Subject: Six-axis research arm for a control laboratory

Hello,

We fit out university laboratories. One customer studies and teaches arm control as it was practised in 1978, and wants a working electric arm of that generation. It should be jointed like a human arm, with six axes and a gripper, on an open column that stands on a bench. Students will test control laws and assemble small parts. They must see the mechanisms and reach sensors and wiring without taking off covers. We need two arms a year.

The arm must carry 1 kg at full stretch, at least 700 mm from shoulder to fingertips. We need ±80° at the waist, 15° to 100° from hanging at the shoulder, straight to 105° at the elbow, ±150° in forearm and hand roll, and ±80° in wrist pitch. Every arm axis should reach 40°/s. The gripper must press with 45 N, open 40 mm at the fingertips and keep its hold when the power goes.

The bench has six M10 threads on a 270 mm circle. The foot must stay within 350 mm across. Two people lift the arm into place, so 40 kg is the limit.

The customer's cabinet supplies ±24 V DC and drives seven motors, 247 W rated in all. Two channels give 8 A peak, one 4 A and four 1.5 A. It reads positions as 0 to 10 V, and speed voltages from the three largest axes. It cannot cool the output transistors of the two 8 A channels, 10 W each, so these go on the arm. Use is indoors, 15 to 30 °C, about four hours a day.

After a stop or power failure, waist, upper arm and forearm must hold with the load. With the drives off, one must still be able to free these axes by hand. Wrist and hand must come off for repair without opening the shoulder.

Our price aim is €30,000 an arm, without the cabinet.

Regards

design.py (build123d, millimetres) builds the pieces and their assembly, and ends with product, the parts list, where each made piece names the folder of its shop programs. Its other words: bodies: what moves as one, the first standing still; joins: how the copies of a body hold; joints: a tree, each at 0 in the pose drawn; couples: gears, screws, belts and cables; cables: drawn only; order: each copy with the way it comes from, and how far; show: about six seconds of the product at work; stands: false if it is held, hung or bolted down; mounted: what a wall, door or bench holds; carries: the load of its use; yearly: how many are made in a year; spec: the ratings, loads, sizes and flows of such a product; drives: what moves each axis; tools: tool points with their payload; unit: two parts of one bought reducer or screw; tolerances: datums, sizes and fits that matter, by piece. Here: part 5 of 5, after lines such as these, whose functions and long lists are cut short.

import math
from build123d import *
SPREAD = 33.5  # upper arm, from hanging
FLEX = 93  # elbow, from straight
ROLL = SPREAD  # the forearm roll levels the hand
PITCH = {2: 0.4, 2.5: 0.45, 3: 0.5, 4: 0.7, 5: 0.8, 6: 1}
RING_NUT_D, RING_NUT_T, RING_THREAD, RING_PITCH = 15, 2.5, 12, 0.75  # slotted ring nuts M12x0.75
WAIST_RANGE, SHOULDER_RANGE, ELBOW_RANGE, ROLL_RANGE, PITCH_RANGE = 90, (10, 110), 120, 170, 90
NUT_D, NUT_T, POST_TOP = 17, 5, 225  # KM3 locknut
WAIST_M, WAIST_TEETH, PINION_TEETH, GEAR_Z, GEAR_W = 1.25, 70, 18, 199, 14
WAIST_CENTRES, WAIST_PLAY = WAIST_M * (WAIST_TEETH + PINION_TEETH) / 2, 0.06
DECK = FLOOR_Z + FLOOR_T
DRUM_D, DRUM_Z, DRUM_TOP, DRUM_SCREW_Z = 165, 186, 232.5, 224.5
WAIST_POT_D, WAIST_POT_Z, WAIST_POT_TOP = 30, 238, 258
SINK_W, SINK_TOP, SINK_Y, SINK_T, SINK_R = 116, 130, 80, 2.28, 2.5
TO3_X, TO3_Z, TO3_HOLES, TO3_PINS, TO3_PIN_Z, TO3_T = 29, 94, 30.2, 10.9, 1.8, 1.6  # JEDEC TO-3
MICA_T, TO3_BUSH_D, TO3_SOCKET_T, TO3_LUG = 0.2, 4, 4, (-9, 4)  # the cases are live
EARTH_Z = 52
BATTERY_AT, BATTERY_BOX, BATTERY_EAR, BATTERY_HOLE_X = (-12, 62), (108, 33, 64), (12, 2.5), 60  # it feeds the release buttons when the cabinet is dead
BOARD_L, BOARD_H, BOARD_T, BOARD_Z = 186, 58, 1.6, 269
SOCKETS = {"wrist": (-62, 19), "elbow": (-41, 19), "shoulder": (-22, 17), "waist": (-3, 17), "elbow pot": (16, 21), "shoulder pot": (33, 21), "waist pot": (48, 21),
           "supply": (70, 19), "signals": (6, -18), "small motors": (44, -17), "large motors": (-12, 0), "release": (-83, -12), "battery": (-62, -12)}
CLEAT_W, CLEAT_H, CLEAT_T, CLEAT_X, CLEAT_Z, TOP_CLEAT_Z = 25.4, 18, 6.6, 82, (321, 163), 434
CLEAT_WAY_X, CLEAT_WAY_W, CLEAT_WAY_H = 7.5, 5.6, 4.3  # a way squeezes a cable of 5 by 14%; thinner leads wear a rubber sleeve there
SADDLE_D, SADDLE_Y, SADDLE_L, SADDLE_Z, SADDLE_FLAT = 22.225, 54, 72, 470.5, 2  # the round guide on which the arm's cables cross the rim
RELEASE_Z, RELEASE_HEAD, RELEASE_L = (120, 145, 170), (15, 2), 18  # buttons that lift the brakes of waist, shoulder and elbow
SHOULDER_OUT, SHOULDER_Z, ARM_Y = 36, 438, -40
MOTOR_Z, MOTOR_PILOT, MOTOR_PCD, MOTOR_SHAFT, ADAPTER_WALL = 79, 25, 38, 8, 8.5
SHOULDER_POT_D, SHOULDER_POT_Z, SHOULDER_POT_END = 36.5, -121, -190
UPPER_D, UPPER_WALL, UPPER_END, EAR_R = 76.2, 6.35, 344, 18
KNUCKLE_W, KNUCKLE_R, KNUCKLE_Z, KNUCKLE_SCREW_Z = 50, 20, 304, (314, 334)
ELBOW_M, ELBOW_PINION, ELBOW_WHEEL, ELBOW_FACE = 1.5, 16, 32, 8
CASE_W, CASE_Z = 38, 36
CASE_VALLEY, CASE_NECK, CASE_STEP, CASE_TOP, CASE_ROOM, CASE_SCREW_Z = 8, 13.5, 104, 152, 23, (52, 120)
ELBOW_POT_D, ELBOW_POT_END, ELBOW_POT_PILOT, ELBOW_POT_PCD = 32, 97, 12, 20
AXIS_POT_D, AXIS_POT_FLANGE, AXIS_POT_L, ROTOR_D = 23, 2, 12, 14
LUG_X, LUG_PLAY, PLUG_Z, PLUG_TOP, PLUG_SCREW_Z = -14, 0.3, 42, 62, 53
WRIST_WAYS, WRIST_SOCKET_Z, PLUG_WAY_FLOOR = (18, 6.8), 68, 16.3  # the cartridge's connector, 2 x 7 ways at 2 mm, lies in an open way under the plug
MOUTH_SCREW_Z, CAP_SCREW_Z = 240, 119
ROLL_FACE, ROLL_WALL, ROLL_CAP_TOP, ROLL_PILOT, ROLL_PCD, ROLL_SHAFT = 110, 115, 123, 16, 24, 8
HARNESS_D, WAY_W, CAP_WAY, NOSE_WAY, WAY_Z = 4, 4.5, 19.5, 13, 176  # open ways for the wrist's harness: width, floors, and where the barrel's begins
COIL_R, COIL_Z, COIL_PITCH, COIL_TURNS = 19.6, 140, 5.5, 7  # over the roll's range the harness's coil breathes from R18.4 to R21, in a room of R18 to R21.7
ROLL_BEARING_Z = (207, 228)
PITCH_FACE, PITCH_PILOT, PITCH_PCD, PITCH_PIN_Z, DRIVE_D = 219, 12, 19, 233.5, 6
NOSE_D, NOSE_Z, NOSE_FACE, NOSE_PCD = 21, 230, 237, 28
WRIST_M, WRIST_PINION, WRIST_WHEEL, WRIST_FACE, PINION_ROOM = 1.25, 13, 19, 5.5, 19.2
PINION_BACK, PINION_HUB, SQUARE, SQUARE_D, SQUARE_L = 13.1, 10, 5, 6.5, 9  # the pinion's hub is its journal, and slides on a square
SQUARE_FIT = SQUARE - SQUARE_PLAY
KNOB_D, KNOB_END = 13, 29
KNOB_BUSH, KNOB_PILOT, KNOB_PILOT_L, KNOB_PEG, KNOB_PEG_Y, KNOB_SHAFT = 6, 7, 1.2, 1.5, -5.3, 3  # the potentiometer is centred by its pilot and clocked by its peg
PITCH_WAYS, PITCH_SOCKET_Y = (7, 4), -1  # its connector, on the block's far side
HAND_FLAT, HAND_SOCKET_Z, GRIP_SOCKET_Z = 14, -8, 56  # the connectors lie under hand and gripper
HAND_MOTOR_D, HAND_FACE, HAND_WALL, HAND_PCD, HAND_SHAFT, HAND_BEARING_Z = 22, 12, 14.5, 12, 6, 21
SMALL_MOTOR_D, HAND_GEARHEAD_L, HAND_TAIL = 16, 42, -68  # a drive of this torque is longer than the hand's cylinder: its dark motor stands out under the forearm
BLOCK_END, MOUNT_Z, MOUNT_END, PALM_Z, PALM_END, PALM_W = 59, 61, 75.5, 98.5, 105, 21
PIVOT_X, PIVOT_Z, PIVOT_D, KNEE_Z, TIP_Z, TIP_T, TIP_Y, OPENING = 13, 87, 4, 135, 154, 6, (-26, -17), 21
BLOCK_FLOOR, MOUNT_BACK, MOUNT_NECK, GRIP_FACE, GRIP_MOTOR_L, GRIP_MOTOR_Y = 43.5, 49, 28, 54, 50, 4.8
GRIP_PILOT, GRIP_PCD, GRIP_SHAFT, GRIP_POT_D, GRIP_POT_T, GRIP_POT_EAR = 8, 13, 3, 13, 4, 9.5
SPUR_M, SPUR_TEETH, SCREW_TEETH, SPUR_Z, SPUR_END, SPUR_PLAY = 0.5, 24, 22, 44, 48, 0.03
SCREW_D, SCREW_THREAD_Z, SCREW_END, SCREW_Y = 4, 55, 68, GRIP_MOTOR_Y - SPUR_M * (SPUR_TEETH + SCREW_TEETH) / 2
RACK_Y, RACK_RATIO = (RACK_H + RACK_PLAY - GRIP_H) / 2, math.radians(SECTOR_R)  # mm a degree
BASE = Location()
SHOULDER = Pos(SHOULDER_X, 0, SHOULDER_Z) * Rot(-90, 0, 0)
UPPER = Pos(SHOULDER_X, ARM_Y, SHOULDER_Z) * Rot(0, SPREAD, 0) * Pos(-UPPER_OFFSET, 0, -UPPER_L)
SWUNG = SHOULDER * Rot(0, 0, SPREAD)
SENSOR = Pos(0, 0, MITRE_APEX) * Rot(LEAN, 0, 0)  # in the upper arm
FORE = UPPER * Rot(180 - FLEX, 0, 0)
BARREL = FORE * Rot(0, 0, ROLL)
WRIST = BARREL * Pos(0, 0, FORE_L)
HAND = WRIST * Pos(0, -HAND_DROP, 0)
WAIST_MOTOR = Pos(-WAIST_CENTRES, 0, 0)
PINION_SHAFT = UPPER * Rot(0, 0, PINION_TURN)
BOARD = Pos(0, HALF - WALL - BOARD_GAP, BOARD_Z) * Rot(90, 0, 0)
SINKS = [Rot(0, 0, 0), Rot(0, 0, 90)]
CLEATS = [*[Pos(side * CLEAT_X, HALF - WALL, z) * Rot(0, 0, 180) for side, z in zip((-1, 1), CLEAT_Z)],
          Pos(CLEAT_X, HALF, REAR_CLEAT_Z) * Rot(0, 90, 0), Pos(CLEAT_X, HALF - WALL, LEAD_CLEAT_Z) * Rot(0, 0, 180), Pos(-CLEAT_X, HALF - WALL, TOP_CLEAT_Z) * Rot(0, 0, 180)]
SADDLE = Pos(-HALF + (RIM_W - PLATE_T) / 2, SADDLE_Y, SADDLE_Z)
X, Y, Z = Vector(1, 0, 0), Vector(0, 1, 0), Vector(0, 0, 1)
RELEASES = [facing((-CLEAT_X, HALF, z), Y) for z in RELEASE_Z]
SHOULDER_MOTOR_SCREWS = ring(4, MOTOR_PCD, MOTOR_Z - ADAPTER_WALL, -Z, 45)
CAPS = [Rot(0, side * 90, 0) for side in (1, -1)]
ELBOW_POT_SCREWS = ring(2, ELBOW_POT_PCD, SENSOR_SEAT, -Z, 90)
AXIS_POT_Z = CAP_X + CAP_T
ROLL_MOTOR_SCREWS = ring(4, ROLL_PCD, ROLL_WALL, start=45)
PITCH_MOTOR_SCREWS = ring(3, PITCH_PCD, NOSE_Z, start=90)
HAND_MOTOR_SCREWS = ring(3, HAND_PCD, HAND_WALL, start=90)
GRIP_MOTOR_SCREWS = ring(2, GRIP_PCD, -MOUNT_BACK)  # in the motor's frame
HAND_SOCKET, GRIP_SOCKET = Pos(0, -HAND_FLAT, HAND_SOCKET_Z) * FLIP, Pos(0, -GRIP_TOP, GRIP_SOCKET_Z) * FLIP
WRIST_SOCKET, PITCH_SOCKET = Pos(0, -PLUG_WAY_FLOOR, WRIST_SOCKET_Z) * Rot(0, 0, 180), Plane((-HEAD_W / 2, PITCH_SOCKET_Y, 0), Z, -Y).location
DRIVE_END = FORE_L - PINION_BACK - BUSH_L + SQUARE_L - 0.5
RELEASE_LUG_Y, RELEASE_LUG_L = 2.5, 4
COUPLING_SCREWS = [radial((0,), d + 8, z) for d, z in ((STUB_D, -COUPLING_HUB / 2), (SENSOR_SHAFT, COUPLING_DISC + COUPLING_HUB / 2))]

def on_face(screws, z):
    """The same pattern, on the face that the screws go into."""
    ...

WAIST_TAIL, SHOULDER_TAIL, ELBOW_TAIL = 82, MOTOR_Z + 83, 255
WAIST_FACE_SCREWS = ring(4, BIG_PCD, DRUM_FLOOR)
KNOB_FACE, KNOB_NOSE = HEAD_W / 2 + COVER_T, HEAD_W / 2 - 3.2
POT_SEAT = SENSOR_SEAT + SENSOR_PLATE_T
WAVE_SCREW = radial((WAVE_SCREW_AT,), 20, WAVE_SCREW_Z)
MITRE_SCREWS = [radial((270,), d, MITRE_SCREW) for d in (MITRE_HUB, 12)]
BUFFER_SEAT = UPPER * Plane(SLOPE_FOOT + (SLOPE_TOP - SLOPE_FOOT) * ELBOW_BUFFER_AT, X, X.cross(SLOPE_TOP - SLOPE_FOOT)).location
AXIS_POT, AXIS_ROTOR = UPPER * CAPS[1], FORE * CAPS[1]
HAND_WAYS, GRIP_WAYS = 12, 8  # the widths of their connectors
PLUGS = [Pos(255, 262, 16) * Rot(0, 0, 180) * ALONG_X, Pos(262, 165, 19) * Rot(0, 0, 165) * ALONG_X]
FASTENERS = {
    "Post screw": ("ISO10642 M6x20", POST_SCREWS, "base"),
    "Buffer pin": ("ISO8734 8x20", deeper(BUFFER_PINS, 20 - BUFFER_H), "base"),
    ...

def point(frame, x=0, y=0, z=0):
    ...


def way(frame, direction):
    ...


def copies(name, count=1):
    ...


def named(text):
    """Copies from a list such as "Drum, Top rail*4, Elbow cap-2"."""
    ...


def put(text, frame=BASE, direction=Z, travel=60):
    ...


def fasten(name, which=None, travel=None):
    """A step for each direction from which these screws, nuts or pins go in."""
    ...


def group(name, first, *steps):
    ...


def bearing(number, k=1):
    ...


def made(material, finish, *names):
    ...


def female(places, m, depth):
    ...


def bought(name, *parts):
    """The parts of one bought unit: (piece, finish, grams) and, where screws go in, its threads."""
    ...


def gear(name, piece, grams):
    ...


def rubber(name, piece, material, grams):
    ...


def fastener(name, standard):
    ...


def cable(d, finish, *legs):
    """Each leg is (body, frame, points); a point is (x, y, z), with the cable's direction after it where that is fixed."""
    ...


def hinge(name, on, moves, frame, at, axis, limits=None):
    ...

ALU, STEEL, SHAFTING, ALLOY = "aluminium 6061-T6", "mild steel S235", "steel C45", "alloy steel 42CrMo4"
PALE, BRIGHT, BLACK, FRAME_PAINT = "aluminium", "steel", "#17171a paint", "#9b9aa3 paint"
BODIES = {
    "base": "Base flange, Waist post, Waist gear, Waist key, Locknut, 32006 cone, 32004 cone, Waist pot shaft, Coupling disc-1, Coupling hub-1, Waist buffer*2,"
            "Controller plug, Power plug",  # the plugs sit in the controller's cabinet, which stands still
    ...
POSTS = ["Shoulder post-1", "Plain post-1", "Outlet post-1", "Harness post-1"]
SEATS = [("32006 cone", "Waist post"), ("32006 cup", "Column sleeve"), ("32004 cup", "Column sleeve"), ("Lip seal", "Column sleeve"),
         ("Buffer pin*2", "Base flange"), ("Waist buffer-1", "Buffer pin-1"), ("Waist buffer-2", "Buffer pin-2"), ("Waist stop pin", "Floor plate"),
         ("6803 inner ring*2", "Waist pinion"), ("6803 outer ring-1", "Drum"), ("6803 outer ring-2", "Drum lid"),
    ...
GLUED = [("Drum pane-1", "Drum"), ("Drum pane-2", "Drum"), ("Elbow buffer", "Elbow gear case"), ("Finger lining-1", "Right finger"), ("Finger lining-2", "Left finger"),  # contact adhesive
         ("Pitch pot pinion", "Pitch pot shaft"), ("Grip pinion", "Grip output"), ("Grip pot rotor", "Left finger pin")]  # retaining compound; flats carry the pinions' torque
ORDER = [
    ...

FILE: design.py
    *[{"put": [name], "path": [[0, -20, 0], [30, 0, 0], [0, 0, 60]]} for name in named("Cable cleat-8, Cable cleat-9, Cleat washer-5")], *fasten("Top cleat screw"),
    *[put(f"Release switch-{k + 1}, Release button-{k + 1}", BASE, Y, 30) for k in range(3)], {"put": named("Ring nut*3"), "path": [[0, -40, 0], [-40, 0, 0]]},
    group("shoulder", "Rear cheek", put(bearing("6004"), SHOULDER, Z, 20), put("Reducer housing", SHOULDER, Z, 20), *fasten("Housing screw"),
          *fasten("Stop bar"), put("Stop sleeve", SHOULDER, -Z, 100), put("Shoulder plate", BASE, X, 20), *fasten("Rear cheek dowel"), *fasten("Rear cheek screw")),
    put("@shoulder", BASE, -X, 40), *fasten("Plate screw", travel=60), put("Cable saddle", travel=20), *fasten("Saddle screw"),
    put("Shoulder shaft", SHOULDER, Z, 180), put("Shoulder spacer-1", SHOULDER, -Z, 130), put("Shoulder key", SWUNG, X, 15),
    group("elbow motor", "Elbow gearmotor, Elbow brake, Elbow tachometer, Elbow output", put("Coupling key", PINION_SHAFT, X, 10), put("Pinion shaft", UPPER, -Z, 30), put(bearing("6801"), UPPER, -Z, 85)),
    group("elbow drive", "Elbow gear case", put("@elbow motor", UPPER, Z, 150), *fasten("Elbow motor screw"), put("Drive mitre gear", UPPER, -Z, 70), *fasten("Drive mitre set screw"),
          put(bearing("6001"), UPPER, -Z, 35), put("Pinion shim", UPPER, -Z, 25), put("Elbow pinion", UPPER, -Z, 25), *fasten("Elbow pinion pin"), put("Elbow buffer", BUFFER_SEAT, Z, 10)),
    group("elbow sensor", "Sensor plate", put("Elbow potentiometer, Elbow pot shaft", UPPER * SENSOR, Z, 25), *fasten("Elbow pot screw"),
          put("Sensor mitre gear", UPPER * SENSOR, -Z, 20), *fasten("Sensor mitre set screw")),
    group("upper arm", "Upper tube", put("@elbow drive", UPPER, -Z, 310), *fasten("Gear case dowel"), *fasten("Gear case screw"), put("Clamp pad", UPPER, -Y, 20), *fasten("Pad screw"),
          put("@elbow sensor", UPPER * SENSOR, Z, 60), *fasten("Sensor plate screw", travel=70), put("Knuckle", UPPER, Z, 50), *fasten("Knuckle screw")),
    put("@upper arm", SHOULDER, -Z, 120), put("Shoulder spacer-2", SHOULDER, -Z, 60), put("Front cheek", SHOULDER, -Z, 40), *fasten("Front cheek dowel", travel=30), *fasten("Front cheek screw"),
    put(bearing("6004", 2), SHOULDER, -Z, 40), put("Circlip", SHOULDER, -Z, 25),  # the anvil backs the shaft through the empty reducer housing
    put("Output seal", SHOULDER, Z, 40), put("Flexspline", SHOULDER, Z, 80), *fasten("Flexspline screw"), put("Spline O-ring-1", SHOULDER, Z, 20), put("Circular spline", SHOULDER, Z, 60),
    put("Spline O-ring-2", SHOULDER, Z, 10), group("motor adapter", "Motor adapter", put("Motor seal", SHOULDER, -Z, 20)),
    group("shoulder motor", "Shoulder motor, Shoulder brake, Shoulder tachometer, Shoulder armature", put("@motor adapter", SHOULDER, -Z, 30), *fasten("Shoulder motor screw"),
          put("Wave generator", SHOULDER, -Z, 30), *fasten("Wave generator set screw", travel=45), *fasten("Grease plug")),
    put("@shoulder motor", SHOULDER, Z, 60), *fasten("Spline screw"),
    put("Coupling disc-2", SHOULDER, -Z, 15), *fasten("Shoulder coupling screw", [0]),
    put("Sensor neck", SHOULDER, -Z, 30), *fasten("Neck screw"),
    group("shoulder sensor", "Shoulder potentiometer, Shoulder pot shaft", put("Coupling hub-2", SHOULDER, Z, 12), *fasten("Shoulder coupling screw", [1])),
    put("@shoulder sensor", SHOULDER, -Z, 35), *fasten("Collar set screw"),
    group("forearm plug", "Forearm plug", put("Wrist socket", FORE, -Y, 15), *fasten("Wrist socket screw")),
    group("forearm", "Forearm tube", put("@forearm plug", FORE, -Z, 95)),
    put("Elbow wheel", UPPER, -Z, 60), put("@forearm", FORE, Z, 70), put("Elbow shaft", UPPER, X, 95), *fasten("Elbow pin", travel=45), *fasten("Plug screw"),
    *[step for k, cap in enumerate(CAPS) for step in (put(f"Elbow cap-{k + 1}", UPPER * cap, Z, 20), put(bearing("6901", k + 1), UPPER * cap, Z, 15),
                                                          put(f"Elbow shim-{k + 1}", UPPER * cap, Z, 10), put(f"End washer-{k + 1}", UPPER * cap, Z, 10))],
    *fasten("Elbow cap screw"), *fasten("Elbow shaft screw"), put("Elbow axis potentiometer, Axis pot rotor", AXIS_POT, Z, 15), *fasten("Axis pot screw"), *fasten("Axis rotor screw"),
    group("barrel", "Barrel", put("Pitch gearmotor, Pitch output", FORE, -Z, 125), *fasten("Pitch motor screw"), put("Pitch drive shaft", FORE, Z, 20), *fasten("Pitch coupling pin"), *fasten("Nose dowel"),
          put(bearing("6807"), FORE, Z, 60), *fasten("Barrel stop pin")),
    group("nose", "Roll nose", put(bearing("6807", 2), FORE, -Z, 15)),
    group("cartridge sleeve", "Cartridge sleeve", *fasten("Roll stop pin"), put("@nose", FORE, Z, 25)),  # a tube drift passes the nose's rim and bears on the outer ring
    group("cartridge", "Cartridge cap", put("Roll gearmotor, Roll output", FORE, -Z, 35), *fasten("Roll motor screw"),
          put("Roll potentiometer, Roll pot rotor", FORE, Z, 30), *fasten("Roll pot screw"), put("Barrel hub", FORE, Z, 15), put("@barrel", FORE, Z, 20), *fasten("Roll pin"),
          put("@cartridge sleeve", FORE, Z, 160), *fasten("Nose screw")),
    put("@cartridge", FORE, Z, 230), *fasten("Mouth screw"), *fasten("Cartridge screw"), {"put": ["Wrist plug-1"], "path": [way(FORE, 5 * Z), way(FORE, -30 * Y)]},
    group("tool flange", "Tool flange", *fasten("Tool stop pin"), put(bearing("71801", 2), HAND, -Z, 25), put("Inner spacer", HAND, -Z, 20), put("Outer spacer", HAND, -Z, 20),
          put(bearing("71801"), HAND, -Z, 15), put("Ring nut-4", HAND, -Z, 10)),
    group("hand", "Hand housing", *fasten("Pitch foot dowel"), put("Pitch shaft", WRIST, Y, 15), *fasten("Pitch foot screw"), put(bearing("6704"), WRIST, Y, 40), put("Pitch wheel", WRIST, Y, 35), *fasten("Pitch wheel pin"),
          put("Hand gearmotor, Hand output", HAND, -Z, 75), *fasten("Hand motor screw"), put("Hand potentiometer, Hand pot rotor", HAND, Z, 30), *fasten("Hand pot set screw"),
          *fasten("Hand stop pin"), put("@tool flange", HAND, Z, 30), *fasten("Spacer set screw"), *fasten("Tool flange pin"),
          put("Hand socket", HAND, -Y, 10), *fasten("Hand socket screw")),
    group("pitch sensor", "Wrist cover", put("Pitch potentiometer, Pitch pot shaft", WRIST, Z, 15), put("Pitch pot nut", WRIST, -Z, 12), put("Pitch pot pinion", WRIST, -Z, 12)),
    group("wrist", "Wrist block", put("Pinion bush", WRIST, Z, 45), put("Pitch pinion", WRIST, Z, 45), put("@hand", WRIST, -Y, 45), put(bearing("686"), WRIST, Y, 15),
          put("Pitch shim", WRIST, Y, 10), put("Pitch washer", WRIST, Y, 10), *fasten("Pitch shaft screw"), put("@pitch sensor", WRIST, Z, 15), *fasten("Wrist cover screw"),
          put("Pitch socket", WRIST, -X, 10), *fasten("Pitch socket screw"), *fasten("Wrist grease screw"), put("Spigot key", WRIST, -Y, 10)),
    put("@wrist", WRIST, Z, 30), *fasten("Spigot screw"), put("Hand plug", HAND, -Z, 10), {"put": ["Pitch plug-1"], "path": [way(WRIST, -5 * Y), way(WRIST, -20 * X)]},
    put("Gripper block", HAND, Z, 15), *fasten("Gripper screw"),
    group("grip drive", "Motor mount", *fasten("Upper mount dowel"), *fasten("Lower mount dowel"), put("Grip gearmotor, Grip output", HAND, Z, 40), *fasten("Grip motor screw"),
          put("Thrust seat ring, Thrust shaft ring", HAND, -Z, 10), put("Grip screw", HAND, -Z, 25), put("Grip pinion", HAND, -Z, 10), put("Grip rack", HAND, Z, 55), *fasten("Grip grease screw")),
    put("@grip drive", HAND, Z, 25), put("Palm", HAND, Z, 12), put("Lower plate", HAND, -Y, 15),
    *fasten("Block screw", (2, 3)), *fasten("Mount screw", (2, 3)), *fasten("Palm screw", (2, 3)),
    group("right finger", "Right finger", put("Finger sector-1", HAND, -X, 25), put("Finger lining-1", HAND, -X, 10)), put("@right finger", HAND, X, 30),
    group("left finger", "Left finger", put("Finger sector-2", HAND, X, 25), put("Finger lining-2", HAND, X, 10)), put("@left finger", HAND, -X, 30),
    put("Gripper plate", HAND, Y, 15), *fasten("Block screw", (0, 1)), *fasten("Mount screw", (0, 1)), *fasten("Palm screw", (0, 1)),
    *fasten("Right finger pin"), *fasten("Left finger pin"), put("Grip potentiometer, Grip pot rotor", HAND, -Y, 12), put("Gripper socket", HAND, -Y, 10), *fasten("Ear screw"),
    put("Gripper plug", HAND, -Z, 10), put("Controller plug, Power plug"),
]


def socket(name, lift=12):
    """Out of a socket of the terminal board."""
    return "column", BOARD, [(*SOCKETS[name], BOARD_T, Z), (*SOCKETS[name], BOARD_T + lift, Z)]


def cleated(k, side, layer, sign):
    """Through one way of a stack of cleats."""
    x, y = side * CLEAT_WAY_X, layer * CLEAT_T + CLEAT_WAY_H / 2
    return "column", CLEATS[k], [(x, y, z * sign * (CLEAT_H / 2 + 3), Z * sign) for z in (-1, 1)]


def saddled(d, y, slant=0.5):
    """A quarter turn over the saddle, slantwise toward the arm, to its crest at y."""
    r, angles = (SADDLE_D + d) / 2 + 0.1, (0, math.pi / 4, math.pi / 2)
    return "column", SADDLE, [(r * math.cos(a), y - SADDLE_Y + slant * r * (math.pi / 2 - a), r * math.sin(a), Vector(-math.sin(a), -slant, math.cos(a)).normalized()) for a in angles]


def polar(r, angle, z, *direction):
    return (r * math.cos(math.radians(angle)), r * math.sin(math.radians(angle)), z, *direction)


def column(*points):
    return "column", BASE, points


def release_lug(k, side, direction=Z):
    return "column", RELEASES[k], [(0, side * RELEASE_LUG_Y, -RELEASE_L - RELEASE_LUG_L, direction)]


def release_lead(pin, lug):
    """From a pin of the board's release socket, down inside the post, to a button's lug."""
    (x, y), (i, j) = SOCKETS["release"], pin
    return cable(1.2, BLACK_WIRE, ("column", BOARD, [(x + 1.5 * i, y + 1.5 * j, BOARD_T + z, Z) for z in (0, 10 + j)]),
                 column(*[(-81 + 1.5 * i, 68 - 1.5 * j, z, -Z) for z in (238, lug[1].position.Z + 12)]), lug)


def twisted(phase):
    """One strand of the bundle that hangs from the column's rear corner."""
    line = Edge.make_spline([Vector(p) for p in ((113, 106, 236), (124, 106, 198), (150, 106, 176), (215, 106, 157))])
    return column(*[tuple((line.location_at(k / 9) * Rot(0, 0, phase + 90 * k) * Pos(2.3, 0, 0)).position) for k in range(10)])


def coil():
    """The harness's turns round the barrel, a point every quarter turn: from the cap's way to the barrel's."""
    count, first, last = 4 * COIL_TURNS, 270 + 45, 270 + 360 * COIL_TURNS + ROLL - 45
    turns = [(first + (last - first) * k / count, COIL_Z + COIL_PITCH * k / 4) for k in range(count + 1)]
    return (("forearm", FORE, [polar(COIL_R, angle, z) for angle, z in turns[:count // 2]]),
            ("wrist", BARREL, [polar(COIL_R, angle - ROLL, z) for angle, z in turns[count // 2:]]))


def lead_to(k, x=0, y=0):
    return "base", PLUGS[k], [(x, y, -30, Z), (x, y, 0, Z)]


def loop(k, shift=0):
    """The slack on the bench that lets the column turn through its whole range."""
    return "base", BASE, [(x + shift, y - shift / 2, z + abs(shift) / 2) for x, y, z in LOOPS[k]]


LOOPS = [[(290, 120, 100), (365, 150, 22), (405, 205, 5), (375, 258, 5), (325, 264, 10)], [(190, 42, 17), (255, 14, 5), (330, 28, 5), (365, 85, 5), (335, 138, 9)]]


# Supply, from the controller's cabinet, which also holds the seven current-limited amplifiers, the watchdog and the stop button:
#   +-24 V 20 A to the amplifiers, through their fuses and the contactor that the stop button and the watchdog drop; all of it is safety extra-low voltage
#   24 V 2 A    signal bundle -> "supply" socket -> fuse F1 -> stop relay K1 -> drive relay K2 -> the three spring-applied brakes (0.3 A each)
#               and, ahead of F1 and both relays: fuse F2 -> "release" socket -> three buttons on the rear left post -> one brake each
#   10 V 20 mA  reference U1 on the terminal board -> all eight potentiometers
# In work the brakes lift only while both relays are in. K1's coil is fed through the stop button. K2's coil is fed through the contactor's auxiliary contact, and returns through
# the controller's "servos hold" output, which conducts only while the watchdog runs, every amplifier's fuse is whole and the loops of waist, shoulder and elbow are closed.
# So a stop, a watchdog trip, a blown fuse or a broken lead sets the brakes, and at switch-on they stay set until the servos hold. The controller reads them back at J3.
# With the drives off, each button lifts its own brake for as long as it is held, since a diode parts each brake from the others. The shorted armature lets the axis sink slowly,
# and a second hand holds the arm. If the cabinet itself is dead, the battery in the column feeds fuse F2 from the "battery" socket; a diode each parts battery and supply.
# The dropped contactor's break contacts short all armatures. The wrist's motors have no holding brakes, so a loaded hand sinks slowly to its stop.
# Motors: amplifier -> power bundle -> "large motors" or "small motors" socket -> drive socket -> cable. Waist and shoulder 8 A peak, on 9 A contacts and 1 mm2;
# elbow 4 A, on 5 A contacts and 0.5 mm2; wrist, hand and grip 1.5 A or less, on 0.14 mm2. No two plugs, on the board or at the cabinet, are alike.
# Each heat sink carries the switching half bridge of one large motor, 10 W at most; its bases, rails and output (0.75 mm2) go from the transistors' sockets
# in one cleated sheath to the power plug.
# Tachometers and brakes share their motor's cable. Wipers and tachometers return by the "signals" socket and the signal bundle.
# The elbow's servo reads the potentiometer on its axis; the geared one checks it. Each zero is taken with the axis on its stop. The watchdog trips when a wiper
# leaves its range (an open one is pulled to 0 V) or disagrees with its tachometer.
# The earth lead goes to the studs of both heat sinks, whose feet are bare where they sit on the floor plate.
# The 11 cores for the pitch, hand and grip drives share one harness, which is set in silicone in the ways of cap and barrel and coils freely between them.
# The leads of the roll's and the hand's potentiometers are set in silicone where they pass the wall. Cartridge, wrist, hand and gripper each come off at a plug.
# The arm's three cables are cleated under the rim and cross it on the saddle; their bow from there to the knuckle takes up the shoulder's swing.
WIRE, SHEATH, BLACK_WIRE = "white plastic", "#5d5b66 plastic", "black rubber"
WRIST_PLUG_END, PLUG_WAY_Y = WRIST_SOCKET_Z + 8, -PLUG_WAY_FLOOR - WRIST_WAYS[1] / 2
CAP_RUN, NOSE_RUN = -CAP_WAY - HARNESS_D / 2 - 0.1, -NOSE_WAY - HARNESS_D / 2 - 0.1
SINK_SPLICE = (50, -56, TO3_Z - 6, X)
CABLES = [
    cable(5, SHEATH, socket("wrist", 8), column((-76, 64, 296)), cleated(0, 1, 2, 1), column((-87, 83, 380)), cleated(4, 1, 1, 1), saddled(5, 68), column((-118, 48, 480), (-120, 1, 476)),
          ("upper arm", UPPER, [(-17, -11, 367), (-19.5, 0, UPPER_END + 3, -Z), (-20, 0, KNUCKLE_Z, -Z), (-26, 1.8, 262, -Z), (-25.2, 1.8, 160, -Z), (-25.2, 1.8, CASE_STEP - 4, -Z), (-24, 9, 40), (-12, 20, 19), (-5, 22, 2)]),
          ("forearm", FORE, [(-3, -20.5, 12), (0, -21.5, PLUG_Z - 2, Z), (0, -22.5, WRIST_SOCKET_Z - 9, Z)])),
    cable(4.5, SHEATH, socket("elbow"), column((-48, 56, 288), (-76, 72, 300)), cleated(0, -1, 2, 1), column((-75, 83, 380)), cleated(4, -1, 1, 1), column((-80, 80, 459)), saddled(4.5, 61), column((-113, 43, 482), (-115, 0, 477)),
          ("upper arm", UPPER, [(-12.5, -6, 367), (-11, 3, UPPER_END + 3, -Z), (-9, 2, KNUCKLE_Z, -Z), (-7, 12, 290), (6, 23, 281), (21, 17, 278), (25, 5, 277), (13, 0, ELBOW_TAIL + 22, -X)])),  # half a turn of slack for the shoulder's swing
    cable(2.5, WIRE, socket("elbow pot", 4), column((5, 70, 303), (-35, 80, 311), (-62, 86, 305)), cleated(0, -1, 0, 1), cleated(4, -1, 0, 1), column((-81, 90.5, 459)), saddled(2.5, 76), column((-122, 53, 478), (-125, 2, 475)),
          ("upper arm", UPPER, [(-13, -15, 366), (-15, -7, UPPER_END + 3, -Z), (-16, -7, KNUCKLE_Z, -Z), (-25, -5, 262, -Z), (-25, -2.9, 160, -Z), (-25, -2.9, CASE_STEP - 2, -Z), (-25, -12, 84), (-27, -34, 76), (-34, -52, 88)]),
          ("upper arm", UPPER * SENSOR, [(-ELBOW_POT_D / 2, 0, 82, X)])),
    cable(2, WIRE, ("upper arm", UPPER, [(-25, -12, 84), (-27, -30, 70), (-38, -28, 52), (-51, -10, 32)]), ("upper arm", AXIS_POT, [(AXIS_POT_D / 2, 0, AXIS_POT_Z + 8, -X)])),
    cable(5, BLACK_WIRE, socket("shoulder", 20), column((-40, 46, 284), (-76, 58, 280), (-89.5, 80, 296)), cleated(0, 1, 1, 1), column((-88, 87.5, 346), (-80, 89, 366), (-62, 90, 390), (-60, 108, 398), (-90, 140, 388), (-132, 153, 390)),
          ("column", SHOULDER, [(0, 26, SHOULDER_TAIL - 6, -Y)])),
    cable(2, BLACK_WIRE, socket("shoulder pot", 5), column((10, 66, 298), (-35, 76, 305), (-64, 85, 301)), cleated(0, -1, 1, 1), column((-79, 80, 360), (-88, 60, 388), (-108, 52, 395), (-111, 20, 402), (-111, -50, 402), (-117, -94, 399), (-132, -135, 404), (-142, -168, 408)),
          ("column", SHOULDER, [(0, SHOULDER_POT_D / 2, SHOULDER_POT_END + 8, -Y)])),
    cable(2.5, WIRE, socket("waist pot", 5), column((40, 55, 296), (10, 20, 296), (0, 0, 276, -Z), (0, 0, WAIST_POT_TOP, -Z))),
    cable(5, WIRE, socket("waist", 16), column((-20, 56, 276), (-62, 66, 255), (-72, 62, 215, -Z), (-76, 40, 160), (-66, 34, 112), (-WAIST_CENTRES, 20, 92, -Y))),
    *[cable(2.5, WIRE, column((-43, -17, 157 + k, -Y), (-52, -38, 154 + k), (-57 - k, -50, 138), (-47, -56, 123 - k), (-22, -56, 116 - k), (-20, -46, 88), (-WAIST_CENTRES, -r, z, Y)))
      for k, r, z in ((0, 19, WAIST_TAIL - 9), (4, 14, WAIST_TAIL - 25))],  # on from the gearmotor's terminal to its brake and its tachometer
    release_lead((-1, 1), release_lug(2, -1)),  # the feed, looped on from button to button
    *[cable(1.2, BLACK_WIRE, release_lug(k + 1, -1, -Z), column((-CLEAT_X - RELEASE_LUG_Y, 71, sum(RELEASE_Z[k:k + 2]) / 2)), release_lug(k, -1)) for k in range(2)],
    *[release_lead(pin, release_lug(k, 1)) for k, pin in enumerate(((1, 1), (-1, -1), (1, -1)))],  # and one lead back to each brake
    cable(2, BLACK_WIRE, socket("battery", 5), column((-62, 74, 242, -Z), (-62, 74, DECK + BATTERY_BOX[2], -Z))),  # two cores, to the battery
    cable(HARNESS_D, BLACK_WIRE, ("forearm", FORE, [(0, PLUG_WAY_Y, WRIST_PLUG_END, Z), (4.5, -20.5, 94, Z), (0, CAP_RUN, ROLL_FACE - 1, Z), (0, CAP_RUN, ROLL_CAP_TOP + 1, Z)]), *coil(),
          ("wrist", BARREL, [(0, -18.3, 193, Z), (0, NOSE_RUN, ROLL_BEARING_Z[0] - 1, Z), (0, NOSE_RUN, NOSE_FACE + 1, Z), (9, -16, 252), (24, -22, 256)]),
          ("hand", HAND, [(29, 0, -24), (22, -13, -34), (8, -18, -34)]), ("hand", HAND * HAND_SOCKET, [(0, 2.5, 8, -Z)])),
    cable(1.2, WIRE, ("forearm", FORE, [(0, CAP_RUN, ROLL_FACE + 3, Z), (0, -CAP_WAY + 2, CAP_SCREW_Z, Y), (0, -15, CAP_SCREW_Z, Y)])),  # to the roll's potentiometer
    cable(1.5, WIRE, ("forearm", FORE, [(-4, PLUG_WAY_Y, WRIST_PLUG_END, Z), polar(20.5, 240, 86), polar(20, 220, 78), polar(18.5, 215, 68), polar(13, 215, 64.5)])),  # to its motor
    cable(1.5, WIRE, ("wrist", BARREL, [(0, -18.3, 193, -Z), (0, -15, 184), (0, -11, WAY_Z + 1.5)])),  # two cores, to the pitch motor
    cable(1.5, BLACK_WIRE, ("hand", HAND, [(-HAND_WAYS / 2, -16.5, -6, -X), (-12, -15, -14), (-11, -11, -32), (-11, -4, -52), (-SMALL_MOTOR_D / 2, 0, HAND_TAIL + 4)])),
    cable(1.2, WIRE, ("hand", HAND, [(4, -16.5, 1, Z), (4, -18, 7), (1, -17.5, 12), (0, -HAND_FLAT + 1, HAND_WALL - 1.2, Y), (0, -10, HAND_WALL - 1.2, Y), (0, -7.7, HAND_WALL)])),  # out of the potentiometer's back
    cable(1.2, WIRE, ("wrist", BARREL, [(0, NOSE_RUN, NOSE_FACE + 1, Z), (-7, -15.5, 247)]), ("wrist", WRIST, [(-17, -16, -16), (-18, -16.5, -5)]), ("wrist", WRIST * PITCH_SOCKET, [(0, 2, 8, -Z)])),
    cable(1.2, WIRE, ("wrist", WRIST, [(-17, 5, PITCH_WAYS[0] / 2, Z), (-17, -1, 13), (-12, -12, 21), (-3, -16, 24), (0, -KNOB_D / 2, 24, Y)])),  # the pitch potentiometer's lead crosses no joint
    cable(2.2, BLACK_WIRE, ("hand", HAND, [(-HAND_WAYS / 2, -16.5, -1, -X), (-22, -19, 4), (-37, -16, 18)]),
          ("gripper", HAND, [(-35, -21, 35), (-16, -25, 34)]), ("gripper", HAND * GRIP_SOCKET, [(0, 2.5, 8, -Z)])),
    cable(1.5, BLACK_WIRE, ("gripper", HAND, [(GRIP_WAYS / 2, -18.5, 62, X), (9, -18.5, 72), (4, -18.5, 103), (0, -13, 110), (0, -1, 111), (0, GRIP_MOTOR_Y, GRIP_FACE + GRIP_MOTOR_L, -Z)])),
    cable(1.2, BLACK_WIRE, ("gripper", HAND, [(-GRIP_WAYS / 2, -18.5, 62, -X), (-11, -18.5, 68), (-PIVOT_X, -18, PIVOT_Z - GRIP_POT_D / 2, Z)])),
    cable(5, SHEATH, socket("signals"), column((30, 62, 248), (46, 76, 234), (46, 96, 232), (56, 103, 244)), cleated(2, 1, 0, 1), twisted(0), loop(0), lead_to(0, y=-2)),
    cable(4.5, WIRE, socket("supply", 8), column((62, 72, 304), (50, 92, 306), (48, 105, 288), (56, 103, 267)), cleated(2, -1, 0, 1), column((109, 104, 254)), twisted(180), loop(0, 5), lead_to(0, y=3)),
    *[cable(5, BLACK_WIRE, socket(name, lift), column(*route, (82 + 5 * side, 76, 202)), cleated(1, -side, 2, -1), column((82 + 3 * side, 68, 104), (104, 56 + 2.5 * side, 68), (146, 66 + 2.5 * side, 34)),
            loop(1, 2.5 * side), lead_to(1, y=2.5 * side))
      for name, side, lift, route in (("small motors", -1, 8, [(58, 64, 234)]), ("large motors", 1, 16, [(10, 55, 266), (56, 54, 256), (76, 62, 234)]))],
    *[cable(5, WIRE, ("column", sink, [SINK_SPLICE]), column(*route), cleated(3, 1, k, -1), column((78, 80 - 4 * k, 60 + 4 * k), (92, 61, 57 + 5 * k), (110, 58 + 4 * k, 57 + 5 * k), (148, 70 + 4 * k, 38)),
            loop(1, 8 + 5 * k), lead_to(1, x=-4, y=5 * k - 2.5))
      for k, (sink, route) in enumerate(zip(SINKS, ([(64, -42, 104), (54, -10, 116), (50, 40, 118), (60, 74, 117), (71, 90, 113)], [(58, 64, 98), (62, 72, 111), (71, 82, 113)])))],
    *[cable(1.8, WIRE, ("column", sink, [(side * TO3_X + x, -SINK_Y + y, TO3_Z + z, Y), (side * TO3_X + x + 9, -59, TO3_Z + z / 2 - 3), SINK_SPLICE]))  # base, emitter and collector
      for sink in SINKS for side in (-1, 1) for x, y, z in [*[(i * TO3_PINS / 2, 11 - MICA_T, TO3_PIN_Z) for i in (-1, 1)], (0, SINK_T + TO3_SOCKET_T + TO3_LUG[1], TO3_LUG[0])]],
    cable(2.5, "green plastic", ("column", SINKS[1], [(0, -SINK_Y + 8, EARTH_Z, Y), (20, -60, EARTH_Z + 6)]), column((64, 52, 70), (72, 68, 100), (80, 78, 118), (88, 85, 114)), cleated(3, -1, 1, -1),
          column((88, 76, 64), (94, 62, 66), (110, 64, 66), (146, 76, 34)), loop(1, -6), lead_to(1, x=4.5)),
    cable(2.5, "green plastic", *[("column", sink, points) for sink, points in zip(SINKS, ([(0, -SINK_Y + 8, EARTH_Z, Y), (24, -56, EARTH_Z + 6)], [(-24, -56, EARTH_Z + 6), (0, -SINK_Y + 8, EARTH_Z, -Y)]))]),
]

product = {
    "name": "Anthropomorphic six-axis research arm on an open column, 1978",
    "yearly": 2,
    "pieces": {
        **made(STEEL, BRIGHT, "Base flange", "Column sleeve", "Floor plate", "Shoulder spacer", "End washer"),
        **made(STEEL, FRAME_PAINT, "Shoulder post", "Plain post", "Outlet post", "Harness post", "Bottom rail", "Top rail", "Top rim"),
        **made(SHAFTING, BRIGHT, "Waist post", "Barrel hub", "Inner spacer", "Outer spacer"),
        **made(SHAFTING, "blackened steel", "Roll nose"),
        **made(ALLOY, BRIGHT, "Waist gear", "Waist pinion", "Shoulder shaft", "Pinion shaft", "Elbow shaft", "Pitch drive shaft", "Pitch shaft", "Finger sector", "Grip screw"),
        **made(ALU, PALE, "Drum", "Drum lid", "Shoulder plate", "Front cheek", "Rear cheek", "Reducer housing", "Motor adapter", "Sensor neck", "Knuckle", "Upper tube", "Clamp pad",
               "Sensor plate", "Elbow cap", "Forearm tube", "Forearm plug", "Cartridge sleeve", "Cartridge cap", "Barrel", "Wrist block", "Wrist cover", "Hand housing", "Tool flange", "Gripper block", "Motor mount"),
        **made(ALU, BLACK, "Elbow gear case", "Palm", "Gripper plate", "Lower plate", "Right finger", "Left finger"),
        **made("aluminium 5052-H32", BLACK, "Heat sink"),
        **made("aluminium 5052-H32", PALE, "Board carrier"),
        **made("phosphor bronze", "bronze", "Grip rack"),
        **made("acetal (POM)", "white plastic", "Cable cleat"),
        **made("acetal (POM)", "#77757f plastic", "Cable saddle"),
        "Lead cleat": {"folder": "cable_cleat", "material": "acetal (POM)", "finish": "black plastic"},
        **made("FR4", "black plastic", "Terminal board"),
        **bought("DC servo gearmotor 42 mm, 24 V 80 W, 81:1, 10 N m, keyed shaft, with spring-applied 0.3 N m brake and tachometer",
                 ("Waist gearmotor", BRIGHT, 850, female(on_face(WAIST_FACE_SCREWS, DRUM_Z), 4, 10)), ("Waist brake", BLACK, 110), ("Waist tachometer", BRIGHT, 45), ("Waist output", BRIGHT, 25)),
        **bought("DC servo motor 52 mm, 24 V 80 W, 0.4 N m, shaft with flat, with spring-applied 0.5 N m brake and tachometer",
                 ("Shoulder motor", "dark grey paint", 620, female(on_face(SHOULDER_MOTOR_SCREWS, MOTOR_Z), 4, 9)), ("Shoulder armature", BRIGHT, 330),
                 ("Shoulder brake", "dark grey paint", 190), ("Shoulder tachometer", BRIGHT, 70)),
        **bought("strain wave reducer set, size 20, 160:1", ("Circular spline", BRIGHT, 135), ("Flexspline", BRIGHT, 90), ("Wave generator", BRIGHT, 95, female(WAVE_SCREW, 3, 6))),

        **bought("DC servo gearmotor 42 mm with flange, 24 V 40 W, 100:1, 12 N m, keyed shaft, with spring-applied 0.15 N m brake and tachometer",
                 ("Elbow gearmotor", BRIGHT, 800), ("Elbow brake", BLACK, 90), ("Elbow tachometer", BRIGHT, 35), ("Elbow output", BRIGHT, 35)),
        **bought("DC servo gearmotor 32 mm, 24 V 15 W, 190:1, 5 N m", ("Roll gearmotor", BRIGHT, 290, female(on_face(ROLL_MOTOR_SCREWS, ROLL_FACE), 2.5, 6)), ("Roll output", BRIGHT, 15)),
        **bought("DC servo gearmotor, motor 22 x 47, planetary gearhead 26 x 37, 24 V 15 W, 200:1, 4.2 N m",
                 ("Pitch gearmotor", BRIGHT, 190, female(on_face(PITCH_MOTOR_SCREWS, PITCH_FACE), 2.5, 7)), ("Pitch output", BRIGHT, 7)),
        **bought("DC servo gearmotor, motor 16 x 38, reinforced planetary gearhead 22 x 42, 24 V 12 W, 440:1, 2.8 N m",
                 ("Hand gearmotor", BLACK, 130, female(on_face(HAND_MOTOR_SCREWS, HAND_FACE), 2, 4.5)), ("Hand output", BRIGHT, 8)),
        **bought("DC servo gearmotor, motor 16 x 26, planetary gearhead 16 x 24, 24 V 5 W, 72:1, 0.28 N m",
                 ("Grip gearmotor", BLACK, 52, female(on_face(GRIP_MOTOR_SCREWS, -GRIP_FACE), 2, 4)), ("Grip output", BRIGHT, 1)),
        **bought("servo potentiometer 30 mm, 5 kohm", ("Waist potentiometer", BRIGHT, 35), ("Waist pot shaft", BRIGHT, 6)),
        **bought("precision servo potentiometer 36.5 mm with phasing rings, 5 kohm", ("Shoulder potentiometer", PALE, 140), ("Shoulder pot shaft", BRIGHT, 8)),
        **bought("multi-turn servo potentiometer 32 mm, 5 kohm", ("Elbow potentiometer", "#77757f paint", 85, female(on_face(ELBOW_POT_SCREWS, POT_SEAT), 2.5, 7)), ("Elbow pot shaft", BRIGHT, 6)),
        **bought("hollow-shaft potentiometer 30 mm, continuous rotation, 350 degree track, 5 kohm", ("Roll potentiometer", "black plastic", 8), ("Roll pot rotor", "white plastic", 1)),
        **bought("hollow-shaft potentiometer 23 mm with flange, conductive plastic, 5 kohm", ("Elbow axis potentiometer", PALE, 12), ("Axis pot rotor", BRIGHT, 6)),
        **bought("hollow-shaft potentiometer 19 mm, continuous rotation, 350 degree track, 5 kohm", ("Hand potentiometer", "black plastic", 2), ("Hand pot rotor", "white plastic", 0.3)),
        **bought("hollow-shaft potentiometer 13 mm with ear, 60 degree track, 5 kohm", ("Grip potentiometer", "black plastic", 1), ("Grip pot rotor", "black plastic", 0.2)),
        **bought("potentiometer 13 mm, 340 degree track, M6x0.75 bushing with pilot and locating peg, 5 kohm", ("Pitch pot shaft", BRIGHT, 1.1),
                 ("Pitch potentiometer", "black plastic", 6, [{"male": True, "d": KNOB_BUSH, "pitch": 0.75, "from": [0, 0, KNOB_FACE - KNOB_PILOT_L], "to": [0, 0, KNOB_NOSE]}])),
        "Pitch pot nut": {"bought": "ISO4035 M6x0.75"},
        **bought("Oldham coupling 19 x 16, bores 10 and 6", ("Coupling disc", "black plastic", 5, female(COUPLING_SCREWS[0], 3, 4)), ("Coupling hub", PALE, 4, female(COUPLING_SCREWS[1], 3, 4))),
        **gear("bevel gear m1.5 z16, bored and cross-drilled", "Elbow pinion", 30),
        **gear("bevel gear m1.5 z32, bored and cross-drilled", "Elbow wheel", 85),
        **bought("angular mitre gear m1 z20 for shafts at 45 degrees, bore 12", ("Drive mitre gear", BRIGHT, 12, female(MITRE_SCREWS[0], 3, 3))),
        **bought("angular mitre gear m1 z20 for shafts at 45 degrees, bore 6", ("Sensor mitre gear", BRIGHT, 14, female(MITRE_SCREWS[1], 3, 3))),
        **gear("bevel gear m1.25 z13, square bore, long ground hub", "Pitch pinion", 9),
        **bought("instrument bevel gear m1 z13, brass, D bore 3", ("Pitch pot pinion", "brass", 2)),
        **gear("bevel gear m1.25 z19, bored and cross-drilled", "Pitch wheel", 16),
        **bought("spur gear m0.5 z24, steel, 4 wide, D bore 3", ("Grip pinion", BRIGHT, 3.3)),
        **bought("taper roller bearing 32006, 30 x 55 x 17", ("32006 cone", BRIGHT, 115), ("32006 cup", BRIGHT, 55)),
        **bought("taper roller bearing 32004, 20 x 42 x 15", ("32004 cone", BRIGHT, 65), ("32004 cup", BRIGHT, 35)),
        **{f"{number} {ring} ring": {"bought": f"BEARING {number}"} for number in ("6004", "6001", "6901", "6801", "6803") for ring in ("inner", "outer")},
        **bought("angular contact ball bearing 71801, 12 x 21 x 5, 25 degrees, matched for light preload, static rating 1100 N", ("71801 inner ring", BRIGHT, 2.3), ("71801 outer ring", BRIGHT, 4)),
        **bought("flanged ball bearing F686-2Z, 6 x 13 x 5", ("686 inner ring", BRIGHT, 1), ("686 outer ring", BRIGHT, 2)),
        **bought("ball bearing 6807-2RS, 35 x 47 x 7", ("6807 inner ring", BRIGHT, 11), ("6807 outer ring", BRIGHT, 18)),
        **bought("ball bearing 6704-2RS, 20 x 27 x 4", ("6704 inner ring", BRIGHT, 2), ("6704 outer ring", BRIGHT, 4)),
        **bought("thrust ball bearing 4 x 10 x 4 with grooved races, static rating 780 N", ("Thrust shaft ring", BRIGHT, 0.8), ("Thrust seat ring", BRIGHT, 0.7)),
        **bought("steel-backed PTFE-lined bush ISO 3547, 10 x 12 x 10, for 140 MPa", ("Pinion bush", "bronze", 2.5)),
        **rubber("polyurethane buffer, 90 Shore A, 8 x 16 x 9", "Waist buffer", "TPU", 1.6),
        **rubber("polyurethane sleeve, 90 Shore A, 10 x 15 x 78", "Stop sleeve", "TPU", 9),
        **rubber("polyurethane pad, 90 Shore A, 30 x 11 x 1.5", "Elbow buffer", "TPU", 0.6),
        **rubber("self-adhesive grip strip, 9 x 1, 20 long", "Finger lining", "rubber NBR", 0.2),
        "Lip seal": {"bought": "radial shaft seal DIN 3760, 38 x 55 x 7", "finish": "black rubber", "material": "rubber NBR", "grams": 14},
        **rubber("radial shaft seal DIN 3760, 35 x 47 x 7", "Output seal", "rubber NBR", 9),
        **rubber("radial shaft seal DIN 3760, 8 x 16 x 5", "Motor seal", "rubber NBR", 1.3),
        "Spline O-ring": {"bought": "ORING 55x1"},
        **bought("slotted ring nut M12x0.75, 15 x 2.5", ("Ring nut", BRIGHT, 1.2, [{"male": False, "d": RING_THREAD, "pitch": RING_PITCH, "from": [0, 0, 0], "to": [0, 0, RING_NUT_T]}])),
        **bought("momentary push button, normally open, 24 V 2 A, sunk button, M12x0.75 bushing", ("Release button", BRIGHT, 1.5),
                 ("Release switch", "black plastic", 4, [{"male": True, "d": RING_THREAD, "pitch": RING_PITCH, "from": [0, 0, 0], "to": [0, 0, -10]}])),
        **bought("locknut KM3, M17x1, self-locking", ("Locknut", BRIGHT, 13, [{"male": False, "d": NUT_D, "pitch": 1, "from": [0, 0, 0], "to": [0, 0, NUT_T]}])),
        **bought("parallel key DIN 6885 A 6 x 6 x 18", ("Waist key", BRIGHT, 5)),
        **bought("parallel key DIN 6885 A 6 x 6 x 40", ("Shoulder key", BRIGHT, 11)),
        **bought("parallel key DIN 6885 A 3 x 3 x 18", ("Pinion key", BRIGHT, 1.2)),
        **bought("parallel key DIN 6885 A 3 x 3 x 18, sliding fit", ("Coupling key", BRIGHT, 1.2)),
        **bought("parallel key DIN 6885 A 3 x 3 x 10", ("Spigot key", BRIGHT, 0.7)),
        **bought("shim ring DIN 988 10 x 16 x 0.3", ("Pinion shim", BRIGHT, 0.28)),
        **bought("shim ring DIN 988 5 x 10 x 0.3", ("Elbow shim", BRIGHT, 0.14)),
        **bought("shim ring DIN 988 3 x 6 x 0.3", ("Pitch shim", BRIGHT, 0.05)),
        "Circlip": {"bought": "circlip DIN 471 20 x 1.2", "finish": "blackened steel", "material": "spring steel", "grams": 1.3},
        **bought("Darlington power transistor 2N6058, NPN, TO-3, 80 V 12 A", ("NPN transistor", BRIGHT, 12)),
        **bought("Darlington power transistor 2N6051, PNP, TO-3, 80 V 12 A", ("PNP transistor", BRIGHT, 12)),
        **bought("mica insulator for TO-3", ("Mica washer", "#b9b4a8 plastic", 0.4)),
        **bought("clear polyester sheet 0.5 thick, cut to 24.5 x 68", ("Drum pane", "#dfe5e6 plastic", 1.2)),
        **bought("battery box with two fixing ears and 16 alkaline AA cells, 24 V", ("Battery box", "black plastic", 430)),
        **bought("socket for TO-3 with insulating bosses, M3 nuts and solder lugs, 15 A",
                 ("Transistor socket", "black plastic", 5, female([Pos(0, side * TO3_HOLES / 2) for side in (-1, 1)], 3, MICA_T + SINK_T + TO3_SOCKET_T))),
        **bought("round spacer 6 x 3.2 x 5", ("Board spacer", "brass", 0.9)),
        **bought("latching wire connector, 2 x 7 ways of 2 A at 2 mm, keyed, socket with mounting ear", ("Wrist socket", "black plastic", 1.4), ("Wrist plug", "black plastic", 1.2)),
        **bought("latching wire connector, 3 ways of 1 A, keyed, socket with mounting ear", ("Pitch socket", "white plastic", 0.3), ("Pitch plug", "white plastic", 0.2)),
        **bought("latching wire connector, 8 ways of 1.5 A, keyed, socket with mounting ear", ("Hand socket", "white plastic", 0.7), ("Hand plug", "white plastic", 0.5)),
        **bought("latching wire connector, 6 ways of 1.5 A, keyed, socket with mounting ear", ("Gripper socket", "black plastic", 0.5), ("Gripper plug", "black plastic", 0.3)),
        **bought("round cable plug, shell 23, 37 ways of 5 A, pins, keyed", ("Controller plug", "dark grey paint", 90)),
        **bought("round cable plug, shell 28, 26 ways of 13 A, pins, keyed", ("Power plug", "dark grey paint", 130)),
        "Cleat washer": {"bought": "ISO7089 M4"},
        "Pitch washer": {"bought": "ISO7089 M3"},
        **{name: fastener(name, standard) for name, (standard, _, _) in FASTENERS.items()},
    },
    "bodies": {body: named(text) + [c for name, (_, places, on) in FASTENERS.items() if on == body for c in copies(name, len(places))] for body, text in BODIES.items()},
    "joins": [
        *[[f"{rail}-{k + 1}", POSTS[(k + end) % 4], "weld"] for rail in ("Bottom rail", "Top rail") for k in range(4) for end in (0, 1)],  # TIG
        *[["Top rim-1", post, "weld"] for post in POSTS],
        *[[part, named(seat)[0], "press"] for parts, seat in SEATS for part in named(parts)],
        ["Circlip-1", "Shoulder shaft-1", "snap"],
        *[[named(part)[0], named(seat)[0], "glue"] for part, seat in GLUED],
    ],
    "joints": [  # the controller keeps the ranges from the potentiometers' readings; the stops lie just beyond them
        hinge("waist", "base", "column", BASE, (0, 0, 110), Z, [-WAIST_RANGE, WAIST_RANGE]),
        hinge("shoulder", "column", "upper arm", SHOULDER, (0, 0, ARM_Y), Z, [end - SPREAD for end in SHOULDER_RANGE]),
        hinge("elbow", "upper arm", "forearm", UPPER, (0, 0, 0), -X, [-FLEX, ELBOW_RANGE - FLEX]),
        hinge("forearm roll", "forearm", "wrist", FORE, (0, 0, 225), Z, [-ROLL_RANGE - ROLL, ROLL_RANGE - ROLL]),
        hinge("wrist pitch", "wrist", "hand", WRIST, (0, 0, 0), Y, [-PITCH_RANGE, PITCH_RANGE]),
        hinge("hand roll", "hand", "gripper", HAND, (0, 0, 30), Z, [-ROLL_RANGE, ROLL_RANGE]),
        hinge("grip", "gripper", "right finger", HAND, (PIVOT_X, 0, PIVOT_Z), Y, [0, OPENING]),
        hinge("left finger", "gripper", "left finger", HAND, (-PIVOT_X, 0, PIVOT_Z), -Y, [0, OPENING]),
        hinge("waist pinion", "column", "waist pinion", WAIST_MOTOR, (0, 0, GEAR_Z), Z),
        hinge("shoulder rotor", "column", "shoulder rotor", SHOULDER, (0, 0, 120), Z),
        hinge("elbow pinion", "upper arm", "elbow pinion", UPPER, (0, 0, CASE_Z + 4), Z),
        hinge("elbow sensor", "upper arm", "elbow sensor", UPPER * SENSOR, (0, 0, POT_SEAT + 5), Z),
        hinge("pitch pinion", "wrist", "pitch pinion", WRIST, (0, 0, -PINION_BACK - 5), Z),
        hinge("pitch sensor", "wrist", "pitch sensor", WRIST, (0, 0, 17), Z),
        {**hinge("grip rack", "gripper", "grip rack", HAND, (0, RACK_Y, MOUNT_Z), Z, [0, round(OPENING * RACK_RATIO, 2)]), "type": "slide"},
        hinge("grip screw", "gripper", "grip screw", HAND, (0, SCREW_Y, GRIP_FACE), Z),
        hinge("grip pinion", "gripper", "grip pinion", HAND, (0, GRIP_MOTOR_Y, GRIP_FACE), Z),
    ],
    "couples": [
        {"follows": "waist pinion", "drive": "waist", "ratio": WAIST_TEETH / PINION_TEETH, "between": ["Waist pinion-1", "Waist gear-1"]},
        {"follows": "shoulder rotor", "drive": "shoulder", "ratio": -160, "between": ["Wave generator-1", "Flexspline-1"], "unit": True},
        {"follows": "elbow pinion", "drive": "elbow", "ratio": ELBOW_WHEEL / ELBOW_PINION, "between": ["Elbow pinion-1", "Elbow wheel-1"]},
        {"follows": "elbow sensor", "drive": "elbow pinion", "ratio": -1, "between": ["Sensor mitre gear-1", "Drive mitre gear-1"]},
        {"follows": "pitch pinion", "drive": "wrist pitch", "ratio": -WRIST_WHEEL / WRIST_PINION, "between": ["Pitch pinion-1", "Pitch wheel-1"]},
        {"follows": "pitch sensor", "drive": "wrist pitch", "ratio": WRIST_WHEEL / WRIST_PINION, "between": ["Pitch pot pinion-1", "Pitch wheel-1"]},
        {"follows": "grip rack", "drive": "grip", "ratio": RACK_RATIO, "between": ["Grip rack-1", "Finger sector-1"]},
        {"follows": "left finger", "drive": "grip rack", "ratio": 1 / RACK_RATIO, "between": ["Finger sector-2", "Grip rack-1"]},
        {"follows": "grip screw", "drive": "grip rack", "ratio": -360 / PITCH[SCREW_D], "between": ["Grip screw-1", "Grip rack-1"]},
        {"follows": "grip pinion", "drive": "grip screw", "ratio": -SCREW_TEETH / SPUR_TEETH, "between": ["Grip pinion-1", "Grip screw-1"]},
    ],
    "drives": [
        {"joint": "waist", "by": ["Waist gearmotor-1", "Waist output-1"], "rated": 34, "peak": 55, "speed": 50, "brake": True},
        {"joint": "shoulder", "by": ["Shoulder motor-1", "Shoulder armature-1"], "rated": 45, "peak": 90, "speed": 45, "brake": True},
        {"joint": "elbow", "by": ["Elbow gearmotor-1", "Elbow output-1"], "rated": 21, "peak": 30, "speed": 76, "brake": True},
        {"joint": "forearm roll", "by": ["Roll gearmotor-1", "Roll output-1"], "rated": 5, "peak": 6.5, "speed": 90},
        {"joint": "wrist pitch", "by": ["Pitch gearmotor-1", "Pitch output-1"], "rated": 5.6, "peak": 7, "speed": 83},
        {"joint": "hand roll", "by": ["Hand gearmotor-1", "Hand output-1"], "rated": 2.8, "peak": 3.5, "speed": 140},
        {"joint": "grip", "by": ["Grip gearmotor-1", "Grip output-1"], "rated": 2.7, "peak": 3.2, "speed": 14},
    ],
    "tools": [{"on": "Right finger-1", "at": point(HAND, 0, sum(TIP_Y) / 2, TIP_Z - 8), "payload_kg": 1}],  # both fingers hold the work
    "tolerances": {
        "Pitch drive shaft": {"features": [{"at": point(Rot(0, 0, 90 * k), SQUARE_FIT / 2, 0, DRIVE_END - SQUARE_L / 2), "place": 0.015} for k in range(4)]},  # the square's flats, finished in one pass
        "together": [["Gripper plate", "Motor mount"], ["Lower plate", "Motor mount"], ["Shoulder plate", "Rear cheek"]],  # each pair is screwed up, and its two dowel holes are reamed through both
    },
    "cables": CABLES,
    "order": ORDER,
    "show": [
        {"move": {"waist": -25, "shoulder": 20, "elbow": -15, "grip": 18}, "seconds": 1.3},
        {"move": {"shoulder": 0, "elbow": -15}, "seconds": 0.7},
        {"move": {"grip": 10}, "seconds": 0.6},
        {"move": {"waist": 20, "shoulder": 60, "elbow": -60, "forearm roll": -60, "wrist pitch": 45, "hand roll": 90}, "seconds": 1.4},
        {"move": {"waist": 65, "shoulder": 10, "elbow": -13, "forearm roll": 56, "wrist pitch": -60, "hand roll": 170}, "seconds": 1.4},
        {"move": {"grip": 18}, "seconds": 0.6},
        {"move": {"waist": 0, "shoulder": 0, "elbow": 0, "forearm roll": 0, "wrist pitch": 0, "hand roll": 0, "grip": 0}, "seconds": 1.4},
    ],
    "stands": False,
    "mounted": ["Base flange-1"],
    "carries": [{"on": ["Right finger-1", "Left finger-1"], "newtons": 10}],
    "spec": {
        "grams": 36400,
        "volts": 24, "watts": 247,
        "loads": [{"on": f"{name} finger-1", "newtons": 45, "way": way(HAND, X * side), "at": point(HAND, side * TIP_T / 2, sum(TIP_Y) / 2, TIP_Z - 8)} for name, side in (("Right", 1), ("Left", -1))],
    },
}
